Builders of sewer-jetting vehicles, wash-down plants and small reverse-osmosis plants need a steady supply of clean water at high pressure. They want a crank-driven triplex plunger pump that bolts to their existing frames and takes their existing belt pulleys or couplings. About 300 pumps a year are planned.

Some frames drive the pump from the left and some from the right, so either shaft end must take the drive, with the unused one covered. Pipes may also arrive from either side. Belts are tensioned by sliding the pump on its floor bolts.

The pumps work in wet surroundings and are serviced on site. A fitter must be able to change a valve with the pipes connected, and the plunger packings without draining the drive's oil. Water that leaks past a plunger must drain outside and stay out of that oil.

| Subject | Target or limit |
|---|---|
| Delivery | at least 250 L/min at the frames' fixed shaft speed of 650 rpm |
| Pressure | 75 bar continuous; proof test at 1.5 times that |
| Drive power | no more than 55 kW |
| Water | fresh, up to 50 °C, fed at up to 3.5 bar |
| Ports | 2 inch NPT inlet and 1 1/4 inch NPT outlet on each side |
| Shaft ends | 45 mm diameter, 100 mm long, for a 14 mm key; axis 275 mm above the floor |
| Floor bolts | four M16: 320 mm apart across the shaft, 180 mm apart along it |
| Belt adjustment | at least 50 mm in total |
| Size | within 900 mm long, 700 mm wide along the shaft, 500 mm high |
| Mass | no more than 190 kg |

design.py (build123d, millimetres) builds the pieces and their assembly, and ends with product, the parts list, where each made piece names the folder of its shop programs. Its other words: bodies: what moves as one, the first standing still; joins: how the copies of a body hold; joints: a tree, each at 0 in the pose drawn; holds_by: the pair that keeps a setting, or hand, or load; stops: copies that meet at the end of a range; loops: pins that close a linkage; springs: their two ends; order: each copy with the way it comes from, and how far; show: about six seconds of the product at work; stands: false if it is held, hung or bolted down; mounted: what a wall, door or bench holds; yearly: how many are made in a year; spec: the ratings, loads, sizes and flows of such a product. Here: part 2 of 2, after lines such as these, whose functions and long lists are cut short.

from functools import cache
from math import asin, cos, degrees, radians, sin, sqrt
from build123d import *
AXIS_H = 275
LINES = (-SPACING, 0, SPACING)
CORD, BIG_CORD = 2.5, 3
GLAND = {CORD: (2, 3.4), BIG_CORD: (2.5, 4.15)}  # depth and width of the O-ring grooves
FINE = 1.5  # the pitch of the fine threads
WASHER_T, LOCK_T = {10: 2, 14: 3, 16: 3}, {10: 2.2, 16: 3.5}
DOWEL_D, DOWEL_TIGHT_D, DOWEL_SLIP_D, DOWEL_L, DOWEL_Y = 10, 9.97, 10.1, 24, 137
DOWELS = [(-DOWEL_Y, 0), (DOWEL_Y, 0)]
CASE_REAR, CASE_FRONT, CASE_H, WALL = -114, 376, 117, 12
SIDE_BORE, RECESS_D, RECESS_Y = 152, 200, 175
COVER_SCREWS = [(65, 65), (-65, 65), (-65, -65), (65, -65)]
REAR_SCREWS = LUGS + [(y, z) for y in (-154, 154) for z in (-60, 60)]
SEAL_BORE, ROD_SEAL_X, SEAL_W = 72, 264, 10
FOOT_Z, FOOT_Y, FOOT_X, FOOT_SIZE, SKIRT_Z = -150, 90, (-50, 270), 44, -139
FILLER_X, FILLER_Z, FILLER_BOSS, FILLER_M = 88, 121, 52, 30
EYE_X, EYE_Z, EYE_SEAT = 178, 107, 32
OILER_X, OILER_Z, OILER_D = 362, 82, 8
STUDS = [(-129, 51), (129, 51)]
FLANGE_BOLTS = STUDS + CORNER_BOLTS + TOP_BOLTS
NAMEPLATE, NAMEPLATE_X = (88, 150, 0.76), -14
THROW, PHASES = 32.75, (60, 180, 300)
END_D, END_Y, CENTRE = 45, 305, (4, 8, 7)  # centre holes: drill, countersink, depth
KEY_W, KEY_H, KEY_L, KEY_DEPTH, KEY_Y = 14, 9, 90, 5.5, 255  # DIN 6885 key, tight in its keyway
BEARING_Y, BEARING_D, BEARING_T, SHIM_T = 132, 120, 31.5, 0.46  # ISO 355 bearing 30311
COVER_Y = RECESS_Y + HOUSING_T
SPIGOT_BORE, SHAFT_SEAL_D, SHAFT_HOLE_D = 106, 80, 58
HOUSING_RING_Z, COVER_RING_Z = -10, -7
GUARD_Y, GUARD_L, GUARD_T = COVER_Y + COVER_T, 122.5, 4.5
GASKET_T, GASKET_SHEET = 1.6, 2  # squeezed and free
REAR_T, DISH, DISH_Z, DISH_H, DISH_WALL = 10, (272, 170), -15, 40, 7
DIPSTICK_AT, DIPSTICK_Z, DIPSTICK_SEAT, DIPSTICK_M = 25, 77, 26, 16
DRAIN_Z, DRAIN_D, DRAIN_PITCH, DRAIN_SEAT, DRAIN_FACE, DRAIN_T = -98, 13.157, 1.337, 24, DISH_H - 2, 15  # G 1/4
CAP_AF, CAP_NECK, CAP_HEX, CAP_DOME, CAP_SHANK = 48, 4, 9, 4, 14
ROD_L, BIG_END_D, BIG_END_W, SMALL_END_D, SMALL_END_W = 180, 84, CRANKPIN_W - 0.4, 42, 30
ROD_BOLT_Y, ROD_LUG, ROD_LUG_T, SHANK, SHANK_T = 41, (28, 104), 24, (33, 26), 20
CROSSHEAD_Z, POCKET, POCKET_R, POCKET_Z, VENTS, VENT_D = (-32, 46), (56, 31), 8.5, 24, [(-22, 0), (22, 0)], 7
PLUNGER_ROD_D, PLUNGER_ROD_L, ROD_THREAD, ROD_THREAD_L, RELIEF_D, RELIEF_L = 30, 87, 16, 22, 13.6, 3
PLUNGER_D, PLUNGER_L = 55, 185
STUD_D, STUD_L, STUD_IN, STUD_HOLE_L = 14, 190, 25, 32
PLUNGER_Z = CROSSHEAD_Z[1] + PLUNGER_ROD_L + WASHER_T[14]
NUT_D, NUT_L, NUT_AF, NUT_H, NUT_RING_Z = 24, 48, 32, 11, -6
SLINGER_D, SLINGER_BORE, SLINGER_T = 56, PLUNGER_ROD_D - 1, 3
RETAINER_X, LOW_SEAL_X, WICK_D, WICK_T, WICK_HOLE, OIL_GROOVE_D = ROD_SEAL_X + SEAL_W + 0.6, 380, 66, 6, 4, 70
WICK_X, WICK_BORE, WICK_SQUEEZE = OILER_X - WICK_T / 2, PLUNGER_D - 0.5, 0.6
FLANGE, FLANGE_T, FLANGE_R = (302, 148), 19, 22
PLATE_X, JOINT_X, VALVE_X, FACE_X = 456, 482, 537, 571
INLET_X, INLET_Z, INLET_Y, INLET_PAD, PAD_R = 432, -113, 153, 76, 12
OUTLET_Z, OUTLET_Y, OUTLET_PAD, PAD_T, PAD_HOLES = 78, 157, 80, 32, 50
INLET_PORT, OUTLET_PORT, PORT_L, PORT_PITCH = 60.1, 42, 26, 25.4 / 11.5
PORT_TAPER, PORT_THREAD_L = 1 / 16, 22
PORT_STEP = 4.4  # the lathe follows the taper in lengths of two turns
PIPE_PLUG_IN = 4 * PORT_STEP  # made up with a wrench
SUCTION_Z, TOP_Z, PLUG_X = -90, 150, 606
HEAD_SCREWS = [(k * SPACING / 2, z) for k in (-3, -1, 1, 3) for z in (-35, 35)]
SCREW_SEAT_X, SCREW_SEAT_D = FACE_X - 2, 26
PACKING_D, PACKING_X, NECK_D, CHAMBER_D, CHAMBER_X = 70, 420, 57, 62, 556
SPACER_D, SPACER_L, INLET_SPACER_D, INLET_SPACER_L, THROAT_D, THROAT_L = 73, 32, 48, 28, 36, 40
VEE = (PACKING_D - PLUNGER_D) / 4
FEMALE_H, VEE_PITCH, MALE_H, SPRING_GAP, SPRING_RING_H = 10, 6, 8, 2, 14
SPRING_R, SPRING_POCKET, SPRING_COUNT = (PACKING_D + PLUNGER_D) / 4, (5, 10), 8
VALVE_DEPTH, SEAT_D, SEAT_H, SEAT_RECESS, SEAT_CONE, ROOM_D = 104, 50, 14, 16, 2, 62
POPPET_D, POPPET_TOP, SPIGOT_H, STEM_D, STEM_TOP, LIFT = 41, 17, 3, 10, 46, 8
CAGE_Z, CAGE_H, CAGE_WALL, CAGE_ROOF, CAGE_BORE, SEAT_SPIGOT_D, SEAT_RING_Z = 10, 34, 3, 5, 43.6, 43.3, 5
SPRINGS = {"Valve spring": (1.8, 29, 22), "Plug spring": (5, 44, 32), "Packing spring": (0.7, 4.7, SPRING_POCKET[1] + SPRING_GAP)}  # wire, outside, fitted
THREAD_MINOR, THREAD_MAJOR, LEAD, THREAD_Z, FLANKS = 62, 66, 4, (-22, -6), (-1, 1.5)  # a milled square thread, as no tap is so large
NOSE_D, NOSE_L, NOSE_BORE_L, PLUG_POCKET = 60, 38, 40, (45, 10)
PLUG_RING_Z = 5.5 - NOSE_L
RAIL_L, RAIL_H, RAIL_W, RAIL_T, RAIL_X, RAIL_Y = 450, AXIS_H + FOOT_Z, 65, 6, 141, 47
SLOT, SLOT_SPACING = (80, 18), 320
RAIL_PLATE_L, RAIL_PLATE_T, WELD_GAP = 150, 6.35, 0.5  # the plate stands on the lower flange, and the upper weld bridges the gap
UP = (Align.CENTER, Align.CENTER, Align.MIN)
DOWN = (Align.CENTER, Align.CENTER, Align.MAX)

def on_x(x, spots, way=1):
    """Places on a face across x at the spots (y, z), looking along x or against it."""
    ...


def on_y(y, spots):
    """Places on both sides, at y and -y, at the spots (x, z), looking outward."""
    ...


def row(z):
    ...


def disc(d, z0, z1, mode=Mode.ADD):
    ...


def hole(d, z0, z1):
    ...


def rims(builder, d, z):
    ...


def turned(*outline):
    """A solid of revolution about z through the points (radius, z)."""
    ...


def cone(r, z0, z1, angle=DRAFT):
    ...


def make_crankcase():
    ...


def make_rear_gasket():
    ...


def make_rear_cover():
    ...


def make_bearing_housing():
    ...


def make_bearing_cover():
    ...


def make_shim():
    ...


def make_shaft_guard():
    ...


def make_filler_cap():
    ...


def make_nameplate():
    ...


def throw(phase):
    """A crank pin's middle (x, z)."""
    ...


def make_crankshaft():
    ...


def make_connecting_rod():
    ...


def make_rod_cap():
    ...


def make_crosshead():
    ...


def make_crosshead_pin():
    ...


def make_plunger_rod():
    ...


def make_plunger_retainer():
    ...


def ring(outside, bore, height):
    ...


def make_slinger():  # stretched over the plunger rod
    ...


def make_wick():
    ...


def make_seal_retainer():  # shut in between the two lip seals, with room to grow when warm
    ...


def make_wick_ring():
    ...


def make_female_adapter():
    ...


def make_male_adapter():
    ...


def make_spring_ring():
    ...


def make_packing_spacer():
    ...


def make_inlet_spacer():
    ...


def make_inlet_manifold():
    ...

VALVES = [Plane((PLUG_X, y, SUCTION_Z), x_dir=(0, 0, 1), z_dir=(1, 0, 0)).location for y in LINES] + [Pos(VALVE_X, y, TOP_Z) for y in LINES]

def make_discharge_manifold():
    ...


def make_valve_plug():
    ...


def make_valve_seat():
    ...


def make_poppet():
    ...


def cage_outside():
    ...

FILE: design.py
def make_valve_cage():
    roof, stop = CAGE_H - CAGE_ROOF, POPPET_TOP + SPIGOT_H + LIFT - CAGE_Z
    with BuildPart() as cage:
        add(cage_outside())
        add(turned((0, 0), (CAGE_BORE / 2, 0), (CAGE_BORE / 2, 3), (CAGE_BORE / 2 - 0.3, roof), (0, roof)), mode=Mode.SUBTRACT)
        with BuildSketch(Plane.XZ):
            Polygon((-12, 0), (12, 0), (11, roof - 2), (-11, roof - 2), align=None)
        window = extrude(amount=SEAT_D, mode=Mode.PRIVATE)
        with PolarLocations(0, 4, 45):
            add(window, mode=Mode.SUBTRACT)
        with Locations((0, 0, roof)):
            add(cone(STEM_D / 2 + CAGE_WALL, stop - roof, 0, 1))
        with Locations((0, 0, stop)):
            add(cone(STEM_D / 2 + 0.45, 0, CAGE_H - stop, 0.6), mode=Mode.SUBTRACT)
    return cage.part


def make_spring(name):
    wire, outside, fitted = SPRINGS[name]
    return ring(outside, outside - 2 * wire, fitted)


def make_rail():
    with BuildPart() as rail:
        with BuildSketch(Plane.YZ):  # square inside corners
            Rectangle(RAIL_H, RAIL_W, align=(Align.CENTER, Align.MIN))
            with Locations((0, RAIL_T)):
                Rectangle(RAIL_H - 2 * RAIL_T, RAIL_W, align=(Align.CENTER, Align.MIN), mode=Mode.SUBTRACT)
        extrude(amount=RAIL_L / 2, both=True)
        with BuildSketch(Plane.XZ):
            with Locations([(side * SLOT_SPACING / 2, FOOT_Y - RAIL_Y) for side in (-1, 1)]):
                SlotOverall(*SLOT)
        extrude(amount=RAIL_H, both=True, mode=Mode.SUBTRACT)
    return rail.part


def make_rail_plate():
    with BuildPart() as plate:
        Box(RAIL_PLATE_L, RAIL_H - 2 * RAIL_T - WELD_GAP, RAIL_PLATE_T, align=UP)
    return plate.part


# Bought parts
def hex_head(af, z0, z1):
    with BuildPart() as head:
        with BuildSketch(Plane.XY.offset(z0)):
            RegularPolygon(af / 2, 6, major_radius=False)
        extrude(amount=z1 - z0)
        add(turned((0, z0), (af / 2, z0), (0.6 * af, z0 + af / 13), (0.6 * af, z1 - af / 13), (af / 2, z1), (0, z1)), mode=Mode.INTERSECT)
    return head.part


def socket(af, z, depth):
    with BuildPart() as key:
        with BuildSketch(Plane.XY.offset(z)):
            RegularPolygon(af / 2, 6, major_radius=False)
        extrude(amount=-depth)
    add(key.part, mode=Mode.SUBTRACT)


def hex_bolt(d, length, af, k):
    with BuildPart() as bolt:
        add(hex_head(af, 0, k))
        disc(d, -length, 0)
        chamfer(rims(bolt, d, -length), 0.6)
    return bolt.part


def cap_screw(d, length, head, af):
    with BuildPart() as screw:
        disc(head, 0, d)
        disc(d, -length, 0)
        chamfer(rims(screw, d, -length), 0.6)
        fillet(rims(screw, head, d), d / 10)
        socket(af, d, 0.55 * d)
    return screw.part


def hex_nut():
    with BuildPart() as nut:
        add(hex_head(24, 0, 14.8))
        hole(16, 0, 14.8)
    return nut.part


def rod(d, z0, z1, end):
    with BuildPart() as bar:
        disc(d, z0, z1)
        chamfer(bar.edges().filter_by(GeomType.CIRCLE), end)
    return bar.part


def o_ring(bore, cord=CORD):
    """The ring for a groove on a spigot that enters this bore."""
    return Torus((bore + cord) / 2 - GLAND[cord][0], cord / 2)


def lip_seal(bore, outside):
    inner, outer = bore / 2, outside / 2
    return turned((inner + 0.5, 0), (outer + 0.15, 0), (outer + 0.15, SEAL_W), (outer - 2, SEAL_W), (outer - 2, 3), (inner + 3, 3), (inner + 3, SEAL_W - 1), (inner + 0.8, SEAL_W - 1), (inner - 0.4, SEAL_W - 3))


def bearing_cone():  # with its rollers and cage as one solid
    return turned((27.5, 0), (42, 0), (42, 4), (53, 3), (53.9, 6.5), (49, 28), (38, 27), (38, 29), (27.5, 29))


def bearing_cup():
    return turned((53.92, 6.5), (BEARING_D / 2, 6.5), (BEARING_D / 2, BEARING_T), (49.02, BEARING_T), (49.02, 28))


def v_packing():  # as fitted: its lips are oversize when free, and springs and pressure spread them
    inner, outer = PLUNGER_D / 2, PACKING_D / 2
    return turned((inner, 0), (SPRING_R, -VEE), (outer, 0), (outer, VEE_PITCH), (SPRING_R, VEE_PITCH - VEE), (inner, VEE_PITCH))


def plunger():
    with BuildPart() as tube:
        add(rod(PLUNGER_D, 0, PLUNGER_L, 1.5))
        hole(15, 0, PLUNGER_L)
        hole(NUT_D, PLUNGER_L, PLUNGER_L - NUT_L - 3)
    return tube.part


def shaft_key():
    with BuildPart() as key:
        with BuildSketch():
            SlotOverall(KEY_L, KEY_W, rotation=90)
        extrude(amount=KEY_H)
    return key.part


def eye_bolt():
    with BuildPart() as eye:
        add(turned((0, -20.5), (6, -20.5), (6, 0), (15, 0), (15, 4), (8, 9), (0, 9)))
        with Locations((0, 0, 28)):
            Torus(20, 5, rotation=(90, 0, 0))
    return eye.part


def oiler():
    with BuildPart() as body:
        add(turned((2, -9), (OILER_D / 2 + 0.025, -9), (OILER_D / 2 + 0.025, 0), (6, 0), (6, 1.5), (2, 1.5)))
        with Locations((0, 0, -1.5)):
            Sphere(2.5)
    return body.part


def pipe_plug(d, length, af):  # it goes in with sealant
    top = length - PIPE_PLUG_IN
    with BuildPart() as plug:
        with Locations((0, 0, top)):
            Cone((d - PORT_TAPER * PIPE_PLUG_IN) / 2, (d + PORT_TAPER * top) / 2, length, align=DOWN)
        chamfer(plug.edges().filter_by(GeomType.CIRCLE), 1.5)
        socket(af, top, 11)
    return plug.part


def dipstick():
    return turned((0, -95), (3, -95), (3, -18), (8, -14), (8, 0), (11, 0), (11, 3), (9, 5), (11.5, 8), (11.5, 16), (0, 18))


# Places
PUMP = Pos(0, 0, AXIS_H)
SIDES = [PUMP * side for side in on_y(0, [(0, 0)])]  # the guard's side, then the drive's
CRANKPINS = [Vector(throw(phase)[0], y, AXIS_H + throw(phase)[1]) for y, phase in zip(LINES, PHASES)]
WRISTS = [Vector(pin.X + sqrt(ROD_L**2 - (pin.Z - AXIS_H) ** 2), pin.Y, AXIS_H) for pin in CRANKPINS]
ROD_WAYS = [(wrist - pin).normalized() for pin, wrist in zip(CRANKPINS, WRISTS)]
RODS = [Plane(pin, x_dir=way, z_dir=(0, -1, 0)).location for pin, way in zip(CRANKPINS, ROD_WAYS)]
CAPS = [place * Rot(0, 0, 180) for place in RODS]
CAP_BOLTS = [cap * seat for cap in CAPS for seat in on_x(ROD_LUG[0], [(-ROD_BOLT_Y, 0), (ROD_BOLT_Y, 0)])]
CROSSHEADS = [Location(wrist, (0, 90, 0)) for wrist in WRISTS]
CYLINDERS = [Location((0, y, AXIS_H), (0, 90, 0)) for y in LINES]
POCKETS = [line * spot for line in CYLINDERS for spot in PolarLocations(SPRING_R, SPRING_COUNT)]
PLUGS = [PUMP * valve for valve in VALVES]
SEATS = [plug * Pos(0, 0, -VALVE_DEPTH) for plug in PLUGS]
REAR = PUMP * on_x(CASE_REAR - GASKET_T, [(0, 0)], -1)[0]
DIPSTICK = REAR * Location((0, DIPSTICK_Z, DIPSTICK_AT), (-90, 0, 0))
DRAIN = REAR * Pos(0, DRAIN_Z, DRAIN_FACE)
RAILS = [Location((RAIL_X, side * RAIL_Y, RAIL_H / 2), (-90 * side, 0, 0)) for side in (-1, 1)]
FOOT_SEATS = [Location((x, y, RAIL_H - RAIL_T), (180, 0, 0)) for y in (-FOOT_Y, FOOT_Y) for x in FOOT_X]
COVER_SEATS = [side * Pos(x, z, GUARD_Y + GUARD_T * (side is SIDES[0] and x == -z)) for side in SIDES for x, z in COVER_SCREWS]
REAR_SEATS = [REAR * Pos(y, z, REAR_T) for y, z in REAR_SCREWS]
FLANGE_SEATS = [PUMP * seat for seat in on_x(CASE_FRONT + FLANGE_T, FLANGE_BOLTS)]
SPRING_RING_X = JOINT_X - SPACER_L / 2 - SPRING_RING_H
MALE_X = PACKING_X + FEMALE_H + 2 * VEE_PITCH
NUT_Z = PLUNGER_Z + PLUNGER_L


def placed(piece, places, z=0):
    return [place * Pos(0, 0, z) * piece for place in places]


if __name__ == "__main__":
    m10_washer, m16_washer = ring(20, 10.5, WASHER_T[10]), ring(30, 17, WASHER_T[16])
    m10_lock, m16_lock = ring(18.1, 10.2, LOCK_T[10]), ring(27.4, 16.2, LOCK_T[16])  # drawn flat, without the split
    joints, suctions = on_x(JOINT_X, row(AXIS_H)), on_x(JOINT_X, row(AXIS_H + SUCTION_Z))
    assembly = Compound(children=[
        PUMP * make_crankcase(),  # Crankcase-1
        *placed(make_rail(), RAILS),  # Rail
        *placed(make_rail_plate(), [Pos(0, 0, -WELD_GAP / 2) * rail for rail in RAILS], RAIL_W - RAIL_PLATE_T),  # Rail plate
        *placed(m16_washer, FOOT_SEATS),  # Foot washer
        *placed(m16_lock, FOOT_SEATS, WASHER_T[16]),  # Foot lock washer
        *placed(hex_bolt(16, 40, 24, 10), FOOT_SEATS, WASHER_T[16] + LOCK_T[16]),  # Foot screw
        PUMP * make_crankshaft(),  # Crankshaft-1

        Location((END_D / 2 - KEY_DEPTH, KEY_Y, AXIS_H), (0, 90, 0)) * shaft_key(),  # Shaft key-1
        *placed(make_bearing_housing(), SIDES, RECESS_Y),  # Bearing housing
        *placed(o_ring(SIDE_BORE, BIG_CORD), SIDES, RECESS_Y + HOUSING_RING_Z),  # Housing O-ring
        *placed(bearing_cone(), SIDES, BEARING_Y),  # Bearing cone
        *placed(bearing_cup(), SIDES, BEARING_Y),  # Bearing cup
        *placed(make_shim(), SIDES, BEARING_Y + BEARING_T),  # Shim
        *placed(make_bearing_cover(), SIDES, COVER_Y),  # Bearing cover
        *placed(o_ring(BEARING_D, BIG_CORD), SIDES, COVER_Y + COVER_RING_Z),  # Cover O-ring
        *placed(Rot(180, 0, 0) * lip_seal(55, SHAFT_SEAL_D), SIDES, COVER_Y),  # Shaft seal
        SIDES[0] * Location((0, 0, GUARD_Y), (0, 0, -45)) * make_shaft_guard(),  # Shaft guard-1
        *placed(m10_washer, COVER_SEATS),  # Cover washer
        *placed(m10_lock, COVER_SEATS, WASHER_T[10]),  # Cover lock washer
        *placed(hex_bolt(10, 40, 16, 6.4), COVER_SEATS, WASHER_T[10] + LOCK_T[10]),  # Cover screw
        REAR * Pos(0, 0, -(GASKET_T + GASKET_SHEET) / 2) * make_rear_gasket(),  # Rear gasket-1
        REAR * make_rear_cover(),  # Rear cover-1
        *placed(m10_washer, REAR_SEATS),  # Rear washer
        *placed(m10_lock, REAR_SEATS, WASHER_T[10]),  # Rear lock washer
        *placed(hex_bolt(10, 35, 16, 6.4), REAR_SEATS, WASHER_T[10] + LOCK_T[10]),  # Rear screw
        DIPSTICK * Pos(0, 0, (GASKET_T - GASKET_SHEET) / 2) * ring(22, DIPSTICK_M, GASKET_SHEET),  # Dipstick washer-1
        DIPSTICK * Pos(0, 0, GASKET_T) * dipstick(),  # Dipstick-1
        DRAIN * ring(18, 13.5, 1.5),  # Drain washer-1
        DRAIN * Pos(0, 0, 1.5) * hex_bolt(DRAIN_D, 11, 19, 7),  # Drain plug-1
        PUMP * Location((FILLER_X, 0, FILLER_Z), (0, 0, 15)) * make_filler_cap(),  # Filler cap-1
        PUMP * Pos(FILLER_X, 0, FILLER_Z - CAP_NECK / 2) * o_ring(FILLER_M + 2),  # Filler O-ring-1
        PUMP * Location((EYE_X, 0, EYE_Z), (0, 0, 110)) * eye_bolt(),  # Lifting eye-1
        PUMP * Pos(NAMEPLATE_X, 0, CASE_H) * make_nameplate(),  # Nameplate-1
        *placed(oiler(), [PUMP * Pos(OILER_X, y) for y in LINES], OILER_Z),  # Oiler
        *placed(make_connecting_rod(), RODS),  # Connecting rod
        *placed(make_rod_cap(), CAPS),  # Rod cap
        *placed(ring(16, 10.2, 2.5), CAP_BOLTS),  # Rod lock washer
        *placed(cap_screw(10, 55, 16, 8), CAP_BOLTS, 2.5),  # Rod bolt
        *placed(make_crosshead(), CROSSHEADS),  # Crosshead
        *placed(make_crosshead_pin(), [head * Rot(90, 0, 0) for head in CROSSHEADS]),  # Crosshead pin
        *placed(make_plunger_rod(), CROSSHEADS, CROSSHEAD_Z[1]),  # Plunger rod
        *placed(Rot(180, 0, 0) * lip_seal(PLUNGER_ROD_D, SEAL_BORE), CYLINDERS, ROD_SEAL_X + SEAL_W),  # Rod seal
        *placed(make_slinger(), CROSSHEADS, PLUNGER_Z - WASHER_T[14] - SLINGER_T - 1),  # Slinger
        *placed(ring(44, 15, WASHER_T[14]), CROSSHEADS, PLUNGER_Z - WASHER_T[14]),  # Plunger washer
        *placed(rod(STUD_D, -STUD_L, 0, 0.6), CROSSHEADS, PLUNGER_Z - WASHER_T[14] - STUD_IN + STUD_L),  # Plunger stud
        *placed(plunger(), CROSSHEADS, PLUNGER_Z),  # Plunger
        *placed(make_plunger_retainer(), CROSSHEADS, NUT_Z),  # Plunger retainer
        *placed(o_ring(NUT_D), CROSSHEADS, NUT_Z + NUT_RING_Z),  # Plunger O-ring
        *placed(make_seal_retainer(), CYLINDERS),  # Seal retainer
        *placed(make_wick(), CYLINDERS, WICK_X),  # Wick
        *placed(make_wick_ring(), CYLINDERS, WICK_X + WICK_T - WICK_SQUEEZE),  # Wick ring
        *placed(lip_seal(PLUNGER_D, SEAL_BORE), CYLINDERS, LOW_SEAL_X),  # Low-pressure seal
        PUMP * make_inlet_manifold(),  # Inlet manifold-1
        *placed(rod(DOWEL_D, 0, DOWEL_L, 1), [PUMP * at for x in (CASE_FRONT, JOINT_X) for at in on_x(x, DOWELS)], -DOWEL_L / 2),  # Dowel
        *placed(rod(16, -70, 0, 0.6), FLANGE_SEATS[:2], 22),  # Flange stud
        *placed(m16_lock, FLANGE_SEATS),  # Flange lock washer
        *placed(hex_nut(), FLANGE_SEATS[:2], LOCK_T[16]),  # Flange nut
        *placed(hex_bolt(16, 50, 24, 10), FLANGE_SEATS[2:], LOCK_T[16]),  # Flange screw
        *placed(make_female_adapter(), CYLINDERS, PACKING_X),  # Female adapter
        *placed(v_packing(), [line * Pos(0, 0, k * VEE_PITCH) for k in (0, 1) for line in CYLINDERS], PACKING_X + FEMALE_H),  # V-packing
        *placed(make_male_adapter(), CYLINDERS, MALE_X),  # Male adapter
        *placed(make_spring("Packing spring"), POCKETS, MALE_X + MALE_H),  # Packing spring
        *placed(make_spring_ring(), CYLINDERS, SPRING_RING_X),  # Spring ring
        *placed(make_packing_spacer(), joints),  # Packing spacer
        *placed(o_ring(SPACER_D), [at * Pos(0, 0, k * SPACER_L / 4) for at in joints for k in (-1, 1)]),  # Packing spacer O-ring
        *placed(make_inlet_spacer(), suctions),  # Inlet spacer
        *placed(o_ring(INLET_SPACER_D), [at * Pos(0, 0, k * INLET_SPACER_L / 4) for at in suctions for k in (-1, 1)]),  # Inlet spacer O-ring
        PUMP * make_discharge_manifold(),  # Discharge manifold-1
        *placed(cap_screw(16, 110, 24, 14), [PUMP * seat for seat in on_x(SCREW_SEAT_X, HEAD_SCREWS)]),  # Head screw
        *placed(make_valve_seat(), SEATS),  # Valve seat
        *placed(o_ring(SEAT_D), SEATS, SEAT_RING_Z),  # Seat O-ring
        *placed(make_poppet(), SEATS),  # Poppet
        *placed(make_spring("Valve spring"), SEATS, POPPET_TOP),  # Valve spring
        *placed(make_valve_cage(), SEATS, CAGE_Z),  # Valve cage
        *placed(make_spring("Plug spring"), SEATS, CAGE_Z + CAGE_H),  # Plug spring
        *placed(make_valve_plug(), PLUGS),  # Valve plug
        *placed(o_ring(NOSE_D), PLUGS, PLUG_RING_Z),  # Plug O-ring
        PUMP * on_y(INLET_Y, [(INLET_X, INLET_Z)])[1] * pipe_plug(INLET_PORT, 22.2, 25.4),  # Inlet port plug-1
        PUMP * on_y(OUTLET_Y, [(VALVE_X, OUTLET_Z)])[1] * pipe_plug(OUTLET_PORT, 20.6, 19.05),  # Outlet port plug-1
    ])


# The product
def made(folder, material, finish, *threads):
    return {"folder": folder, "material": material, "finish": finish, "threads": list(threads)}


def thread(male, d, pitch, start, end):
    return {"male": male, "d": d, "pitch": pitch, "from": list(start), "to": list(end)}


def bought(name, material, finish, shank=None):
    """shank: a thread's diameter, pitch and length, down from the origin."""
    threads = [thread(True, *shank[:2], (0, 0, 0), (0, 0, -shank[2]))] if shank else []
    return {"bought": name, "material": material, "finish": finish, "threads": threads}


def taper_thread(male, d, length, mouths):
    """A pipe thread below each mouth, length by length at its mean diameter."""
    return [thread(male, round(d - PORT_TAPER * (k + 0.5) * PORT_STEP, 2), PORT_PITCH, point(mouth, -k * PORT_STEP), point(mouth, -(k + 1) * PORT_STEP)) for mouth in mouths for k in range(round(length / PORT_STEP))]


def oring(bore, cord=CORD):
    return {"bought": f"ORING {bore - 2 * GLAND[cord][0]:g}x{cord:g}", "material": "rubber NBR"}


def copies(name, *numbers):
    return [f"{name}-{n}" for n in numbers]


def put(names, way=None, travel=None, **more):
    return {"put": names, **({"from": list(way), "travel": travel} if way else {}), **more}


def built(name, n, others):
    """A piece and what goes on it, each from its way, built aside."""
    return {"group": f"{name} {n}", "steps": [put([f"{name}-{n}"]), *[put([other], way, 60) for other, way in others]]}


def point(place, z=0):
    return list((place * Pos(0, 0, z)).position)


def seated(name, n, place, z, body="frame"):
    """A spring that stands at z of its place, between a body and the frame."""
    return {"copy": f"{name}-{n}", "from": [body, point(place, z)], "to": ["frame", point(place, z + SPRINGS[name][2])]}


PAINT, NICKEL, STAINLESS, ZINC = "#85888c paint", "nickel", "stainless steel", "zinc steel"
ALUMINIUM, BRASS, S316 = "aluminium A356", "brass CC754S", "stainless steel 316"
X, Y, Z, BACK, NEAR, UNDER = (1, 0, 0), (0, 1, 0), (0, 0, 1), (-1, 0, 0), (0, -1, 0), (0, 0, -1)
THREE, SIX, EIGHT = (1, 2, 3), range(1, 7), range(1, 9)
VALVE_WAYS = [X] * 3 + [Z] * 3
VALVE_NAMES = [f"{kind} valve {n}" for kind in ("inlet", "discharge") for n in THREE]
SLIDERS = ("Crosshead", "Crosshead pin", "Plunger rod")

order = [put(["Crankcase-1"])]
for n in THREE:
    order += [{"group": f"rod {n}", "steps": [put([f"Crosshead-{n}"]), put([f"Connecting rod-{n}"], BACK, 70), put([f"Crosshead pin-{n}"], Y, 70), put([f"Plunger rod-{n}"], X, 25)]}, put([f"@rod {n}"], BACK, 470)]
order += [put(["Crankshaft-1"], NEAR, 500, aside={f"{name}-{n}": [ahead, 0, 0] for n, ahead in zip(THREE, (49, 94, 49)) for name in ("Connecting rod", *SLIDERS)})]
for n, out in (1, NEAR), (2, Y):
    inward = [-v for v in out]
    order += [built("Bearing housing", n, [(f"Housing O-ring-{n}", inward)]), put([f"@Bearing housing {n}"], out, 185), put([f"Bearing cone-{n}", f"Bearing cup-{n}"], out, 180), put([f"Shim-{n}"], out, 150),
              built("Bearing cover", n, [(f"Cover O-ring-{n}", inward), (f"Shaft seal-{n}", inward)]), put([f"@Bearing cover {n}"], out, 150)]
order += [put(["Shaft guard-1"], NEAR, 120), put(["Shaft key-1"], X, 15)]
for numbers, out in (range(1, 5), NEAR), (range(5, 9), Y):
    order += [put(copies("Cover washer", *numbers), out, 20), put(copies("Cover lock washer", *numbers), out, 20), put(copies("Cover screw", *numbers), out, 45)]
for n, way in zip(THREE, ROD_WAYS):
    order += [put([f"Rod cap-{n}"], path=[list(way * -35), [-130, 0, 0]]), *[put(copies(name, 2 * n - 1, 2 * n), -way, 120) for name in ("Rod lock washer", "Rod bolt")]]
order += [put(["Rear gasket-1"], BACK, 30), put(["Rear cover-1"], BACK, 30), *[put(copies(name, *EIGHT), BACK, 40) for name in ("Rear washer", "Rear lock washer", "Rear screw")],
          put(["Drain washer-1"], BACK, 15), put(["Drain plug-1"], BACK, 15), put(["Dipstick washer-1"], Z, 60), put(["Dipstick-1"], Z, 150)]
order += [put(copies(name, *THREE), X, 200) for name in ("Rod seal", "Slinger", "Seal retainer", "Wick", "Wick ring", "Plunger stud", "Plunger washer")] + [put(copies("Plunger", *THREE), X, 200)]
for n in THREE:
    order += [built("Plunger retainer", n, [(f"Plunger O-ring-{n}", BACK)]), put([f"@Plunger retainer {n}"], X, 55)]
order += [put(copies("Dowel", 1, 2) + copies("Flange stud", 1, 2), X, 35),
          {"group": "inlet", "steps": [put(["Inlet manifold-1"]), put(copies("Low-pressure seal", *THREE), BACK, 20), put(copies("Dowel", 3, 4), X, 15)]}, put(["@inlet"], X, 180),
          put(copies("Flange lock washer", 1, 2), path=[[25, 0, 0], [0, 0, 50]]), put(copies("Flange nut", 1, 2), path=[[22, 0, 0], [0, 0, 50]])]
for n, out in zip(range(1, 5), (NEAR, Y, Z, Z)):
    order += [built("Flange screw", n, [(f"Flange lock washer-{n + 2}", BACK)]), put([f"@Flange screw {n}"], path=[[47, 0, 0], [50 * v for v in out]])]
order += [put(names, X, 130) for names in (copies("Female adapter", *THREE), copies("V-packing", *THREE), copies("V-packing", 4, 5, 6), copies("Male adapter", *THREE))]
for n in THREE:
    order += [{"group": f"springs {n}", "steps": [put([f"Spring ring-{n}"]), put(copies("Packing spring", *range(8 * n - 7, 8 * n + 1)), BACK, 15)]}, put([f"@springs {n}"], X, 110)]
    for name in "Packing spacer", "Inlet spacer":
        order += [built(name, n, [(f"{name} O-ring-{2 * n - 1}", BACK), (f"{name} O-ring-{2 * n}", X)]), put([f"@{name} {n}"], X, 90)]
order += [put(["Discharge manifold-1"], X, 70), put(copies("Head screw", *EIGHT), X, 115)]
for n, way, plug in zip(SIX, VALVE_WAYS, PLUGS):
    inward = [-v for v in way]
    order += [built("Valve seat", n, [(f"Seat O-ring-{n}", inward)]), put([f"@Valve seat {n}"], way, 110), *[put([f"{name}-{n}"], way, 100) for name in ("Poppet", "Valve spring", "Valve cage", "Plug spring")],
              built("Valve plug", n, [(f"Plug O-ring-{n}", inward)]), put([f"@Valve plug {n}"], way, 44, lead=LEAD, at=point(plug))]
for n, out in (1, NEAR), (2, Y):
    order += [{"group": f"rail {n}", "steps": [put([f"Rail-{n}"]), put([f"Rail plate-{n}"], out, 20)]}, put([f"@rail {n}"], UNDER, 30)]
order += [*[put(copies(name, 1, 2, 3, 4), UNDER, 45) for name in ("Foot washer", "Foot lock washer", "Foot screw")], put(["Inlet port plug-1", "Outlet port plug-1"], Y, 25),
          put(["Nameplate-1", "Lifting eye-1", *copies("Oiler", *THREE)], Z, 30), built("Filler cap", 1, [("Filler O-ring-1", UNDER)]), put(["@Filler cap 1"], Z, 20)]


def valves_at(turn):
    """Each valve's lift when the crank has turned so far: the discharge valve's while its plunger advances."""
    speeds = [sin(radians(phase - turn)) for phase in PHASES]
    return {name: LIFT * (v > 0.1) for name, v in zip(VALVE_NAMES, [-v for v in speeds] + speeds)}


product = {
    "name": "Triplex plunger pump",
    "yearly": 300,
    "pieces": {
        "Crankcase": made("crankcase", ALUMINIUM, PAINT, thread(False, FILLER_M, FINE, (FILLER_X, 0, FILLER_Z - CAP_NECK), (FILLER_X, 0, FILLER_Z - CAP_SHANK)),
                          *[thread(False, 16, 2, (CASE_FRONT, y, z), (CASE_FRONT - 30, y, z)) for y, z in STUDS]),
        "Rear cover": made("rear_cover", ALUMINIUM, PAINT),
        "Bearing cover": made("bearing_cover", ALUMINIUM, PAINT),
        "Shaft guard": made("shaft_guard", ALUMINIUM, PAINT),
        "Rear gasket": made("rear_gasket", "rubber NBR", "black rubber"),
        "Bearing housing": made("bearing_housing", "steel C45", "steel"),
        "Shim": made("shim", "steel DC01", "steel"),
        "Filler cap": made("filler_cap", "acetal (POM)", "#8c8c8c plastic", thread(True, FILLER_M, FINE, (0, 0, -CAP_NECK), (0, 0, -CAP_SHANK))),
        "Nameplate": made("nameplate", "aluminium 5052-H32", "aluminium"),
        "Rail": made("rail", "mild steel S235", ZINC),
        "Rail plate": made("rail_plate", "mild steel S235", ZINC),
        "Crankshaft": made("crankshaft", "alloy steel 42CrMo4", "steel"),  # quenched and tempered after forging
        "Connecting rod": made("connecting_rod", BRASS, "brass"),
        "Rod cap": made("rod_cap", BRASS, "brass"),
        "Crosshead": made("crosshead", "cast iron", "cast iron", thread(False, ROD_THREAD, FINE, (0, 0, CROSSHEAD_Z[1]), (0, 0, POCKET_Z))),
        "Crosshead pin": made("crosshead_pin", "alloy steel 42CrMo4", "steel"),
        "Plunger rod": made("plunger_rod", S316, STAINLESS, thread(True, ROD_THREAD, FINE, (0, 0, -RELIEF_L), (0, 0, -ROD_THREAD_L))),
        "Plunger retainer": made("plunger_retainer", "stainless steel 304", STAINLESS),
        "Slinger": made("slinger", "rubber NBR", "black rubber"),
        "Seal retainer": made("seal_retainer", "acetal (POM)", "white plastic"),
        "Wick": made("wick", "felt", "white felt"),
        "Wick ring": made("wick_ring", "acetal (POM)", "white plastic"),
        "Inlet manifold": made("inlet_manifold", BRASS, NICKEL, *taper_thread(False, INLET_PORT, PORT_THREAD_L, on_y(INLET_Y, [(INLET_X, INLET_Z)]))),
        "Discharge manifold": made("discharge_manifold", BRASS, NICKEL, *taper_thread(False, OUTLET_PORT, PORT_THREAD_L, on_y(OUTLET_Y, [(VALVE_X, OUTLET_Z)]))),
        "Female adapter": made("female_adapter", "acetal (POM)", "black plastic"),
        "Male adapter": made("male_adapter", S316, STAINLESS),
        "Spring ring": made("spring_ring", "brass C360", "brass"),
        "Packing spacer": made("packing_spacer", S316, STAINLESS),
        "Inlet spacer": made("inlet_spacer", S316, STAINLESS),
        "Valve seat": made("valve_seat", S316, STAINLESS),
        "Poppet": made("poppet", S316, STAINLESS),
        "Valve cage": made("valve_cage", "acetal (POM)", "white plastic"),
        "Valve plug": made("valve_plug", "brass C360", NICKEL),
        **{name: made(name.lower().replace(" ", "_"), "stainless steel 304", STAINLESS) for name in SPRINGS},
        **{f"Bearing {part}": bought("tapered roller bearing 30311, 55 x 120 x 31.5", "bearing steel 100Cr6", "steel") for part in ("cone", "cup")},
        "Plunger": bought("ceramic plunger 55 x 185", "alumina ceramic", "white ceramic") | {"grams": 1450},
        "V-packing": bought("V-packing 55 x 70, PTFE", "PTFE", "white plastic"),
        "Shaft seal": bought("oil seal 55 x 80 x 10", "rubber NBR", "black rubber"),
        "Rod seal": bought("oil seal 30 x 72 x 10", "rubber NBR", "black rubber"),
        "Low-pressure seal": bought("lip seal 55 x 72 x 10", "rubber NBR", "black rubber"),
        "Shaft key": bought("parallel key DIN 6885 A 14 x 9 x 90", "steel C45", "steel"),
        "Lifting eye": bought("eye bolt M12", "steel C45", ZINC, (12, 1.75, 20.5)),
        "Oiler": bought("press-in ball oiler 8", "brass C360", NICKEL),
        "Dipstick": bought("screw-in oil dipstick M16 x 1.5", "PA6", "black plastic", (DIPSTICK_M, FINE, 14)),
        "Drain plug": bought("hexagon drain plug G 1/4", "free-cutting steel 11SMnPb30", ZINC, (DRAIN_D, DRAIN_PITCH, 11)),
        "Dipstick washer": bought("flat rubber washer 16 x 22 x 2", "rubber NBR", "black rubber"),
        "Drain washer": bought("sealing washer DIN 7603 13.5 x 18", "copper", "copper"),

        "Inlet port plug": bought("socket pipe plug 2 NPT", S316, STAINLESS) | {"threads": taper_thread(True, INLET_PORT, PIPE_PLUG_IN, [Location()])},
        "Outlet port plug": bought("socket pipe plug 1 1/4 NPT", S316, STAINLESS) | {"threads": taper_thread(True, OUTLET_PORT, PIPE_PLUG_IN, [Location()])},
        "Rod lock washer": bought("spring lock washer DIN 7980 10", "spring steel", "steel"),
        "Plunger washer": bought("large washer DIN 9021 M14, 15 x 44 x 3, A4", S316, STAINLESS),
        **{f"{where} lock washer": bought(f"spring lock washer DIN 127 B {size}", "spring steel", ZINC) for where, size in {"Cover": 10, "Rear": 10, "Flange": 16, "Foot": 16}.items()},
        "Dowel": {"bought": f"ISO2338 {DOWEL_D}x{DOWEL_L}", "material": "stainless steel 304", "finish": STAINLESS},
        "Plunger stud": {"bought": f"ROD M{STUD_D}x{STUD_L}", "material": "stainless steel 304", "finish": STAINLESS},
        **{name: {"bought": size, "finish": ZINC} for name, size in {
            "Foot washer": "ISO7089 M16", "Foot screw": "ISO4017 M16x40", "Cover washer": "ISO7089 M10", "Cover screw": "ISO4017 M10x40", "Rear washer": "ISO7089 M10", "Rear screw": "ISO4017 M10x35",
            "Rod bolt": "ISO4762 M10x55", "Flange stud": "ROD M16x70", "Flange nut": "ISO4032 M16", "Flange screw": "ISO4017 M16x50"}.items()},
        "Head screw": {"bought": "ISO4762 M16x110", "finish": "chrome"},
        "Housing O-ring": oring(SIDE_BORE, BIG_CORD), "Cover O-ring": oring(BEARING_D, BIG_CORD), "Filler O-ring": oring(FILLER_M + 2), "Plunger O-ring": oring(NUT_D),
        "Packing spacer O-ring": oring(SPACER_D), "Inlet spacer O-ring": oring(INLET_SPACER_D), "Seat O-ring": oring(SEAT_D), "Plug O-ring": oring(NOSE_D),
    },
    "bodies": {
        "frame": ["Crankcase-1"],
        "crank": ["Crankshaft-1", "Shaft key-1", *copies("Bearing cone", 1, 2)],
        **{f"rod {n}": [f"Connecting rod-{n}", f"Rod cap-{n}", *copies("Rod lock washer", 2 * n - 1, 2 * n), *copies("Rod bolt", 2 * n - 1, 2 * n)] for n in THREE},
        **{f"plunger {n}": [f"{name}-{n}" for name in (*SLIDERS, "Slinger", "Plunger washer", "Plunger stud", "Plunger", "Plunger retainer", "Plunger O-ring")] for n in THREE},
        **{name: [f"Poppet-{n}"] for n, name in zip(SIX, VALVE_NAMES)},
    },
    "joins": [  # the valve plugs are screwed tight on their shoulders; their threads and those of the plunger rods, studs and retainers are also locked with anaerobic adhesive
        ["Shaft key-1", "Crankshaft-1", "press"], ["Nameplate-1", "Crankcase-1", "glue"],
        *[join for n in (1, 2) for join in ([f"Rail plate-{n}", f"Rail-{n}", "weld"], [f"Bearing cone-{n}", "Crankshaft-1", "press"], [f"Shaft seal-{n}", f"Bearing cover-{n}", "press"],
                                            [f"Dowel-{n}", "Crankcase-1", "press"], [f"Dowel-{n + 2}", "Inlet manifold-1", "press"])],
        *[join for n in THREE for join in ([f"Crosshead pin-{n}", f"Crosshead-{n}", "press"], [f"Slinger-{n}", f"Plunger rod-{n}", "press"], [f"Rod seal-{n}", "Crankcase-1", "press"],
                                           [f"Seal retainer-{n}", "Crankcase-1", "press"], [f"Oiler-{n}", "Crankcase-1", "press"], [f"Low-pressure seal-{n}", "Inlet manifold-1", "press"])],
    ],
    "joints": [
        {"name": "crank", "type": "hinge", "on": "frame", "moves": "crank", "at": [0, 0, AXIS_H], "axis": Y},
        *[{"name": f"big end {n}", "type": "hinge", "on": "crank", "moves": f"rod {n}", "at": list(pin), "axis": Y} for n, pin in zip(THREE, CRANKPINS)],
        *[{"name": f"stroke {n}", "type": "slide", "on": "frame", "moves": f"plunger {n}", "at": list(wrist), "axis": X} for n, wrist in zip(THREE, WRISTS)],
        *[{"name": name, "type": "slide", "on": "frame", "moves": name, "at": point(seat, STEM_TOP - 10), "axis": way, "range": [0, LIFT], "holds_by": "load"} for name, seat, way in zip(VALVE_NAMES, SEATS, VALVE_WAYS)],  # water lifts each, its spring shuts it
    ],
    "loops": [{"between": [f"rod {n}", f"plunger {n}"], "at": list(wrist), "axis": Y} for n, wrist in zip(THREE, WRISTS)],
    "stops": [{"joint": name, "at": at, "between": [f"Poppet-{n}", f"{other}-{n}"]} for n, name in zip(SIX, VALVE_NAMES) for at, other in ((0, "Valve seat"), (LIFT, "Valve cage"))],
    "springs": [*[seated("Valve spring", n, seat, POPPET_TOP, name) for n, name, seat in zip(SIX, VALVE_NAMES, SEATS)],
                *[seated("Plug spring", n, seat, CAGE_Z + CAGE_H) for n, seat in zip(SIX, SEATS)],
                *[seated("Packing spring", n, pocket, MALE_X + MALE_H) for n, pocket in enumerate(POCKETS, 1)]],
    "order": order,
    "show": [{"move": {"crank": turn, **valves_at(turn)}, "seconds": 0.35, "steady": True} for turn in range(60, 1081, 60)],
    "stands": False, "mounted": copies("Rail", 1, 2),
    "spec": {
        "size": [791, 619, 454], "grams": 161000,
        "mates": [["Inlet manifold-1", "NPT 2"], ["Discharge manifold-1", "NPT 1 1/4"]],
        "loads": [{"joint": "crank", "newton_metres": 675}, {"in": "Discharge manifold-1", "bar": 83}, {"in": "Inlet manifold-1", "bar": 3.5}],  # but 83 bar in its packing bores
        "work": [{"drive": "crank", "by": "motor", "out": "stroke 2", "travel": 2 * THROW, "newtons": 19700, "rated": 675000}],
        "flows": [{"of": "water", "bar": 83, "in": [INLET_X, 5 - INLET_Y, AXIS_H + INLET_Z], "out": [VALVE_X, 5 - OUTLET_Y, AXIS_H + OUTLET_Z],
                   "open": dict.fromkeys(VALVE_NAMES, LIFT), "shut": dict.fromkeys(VALVE_NAMES, 0), "bore": 7}],  # the ring gap round a lifted poppet; the water is at 3.5 bar at most up to the inlet valves
    },
}
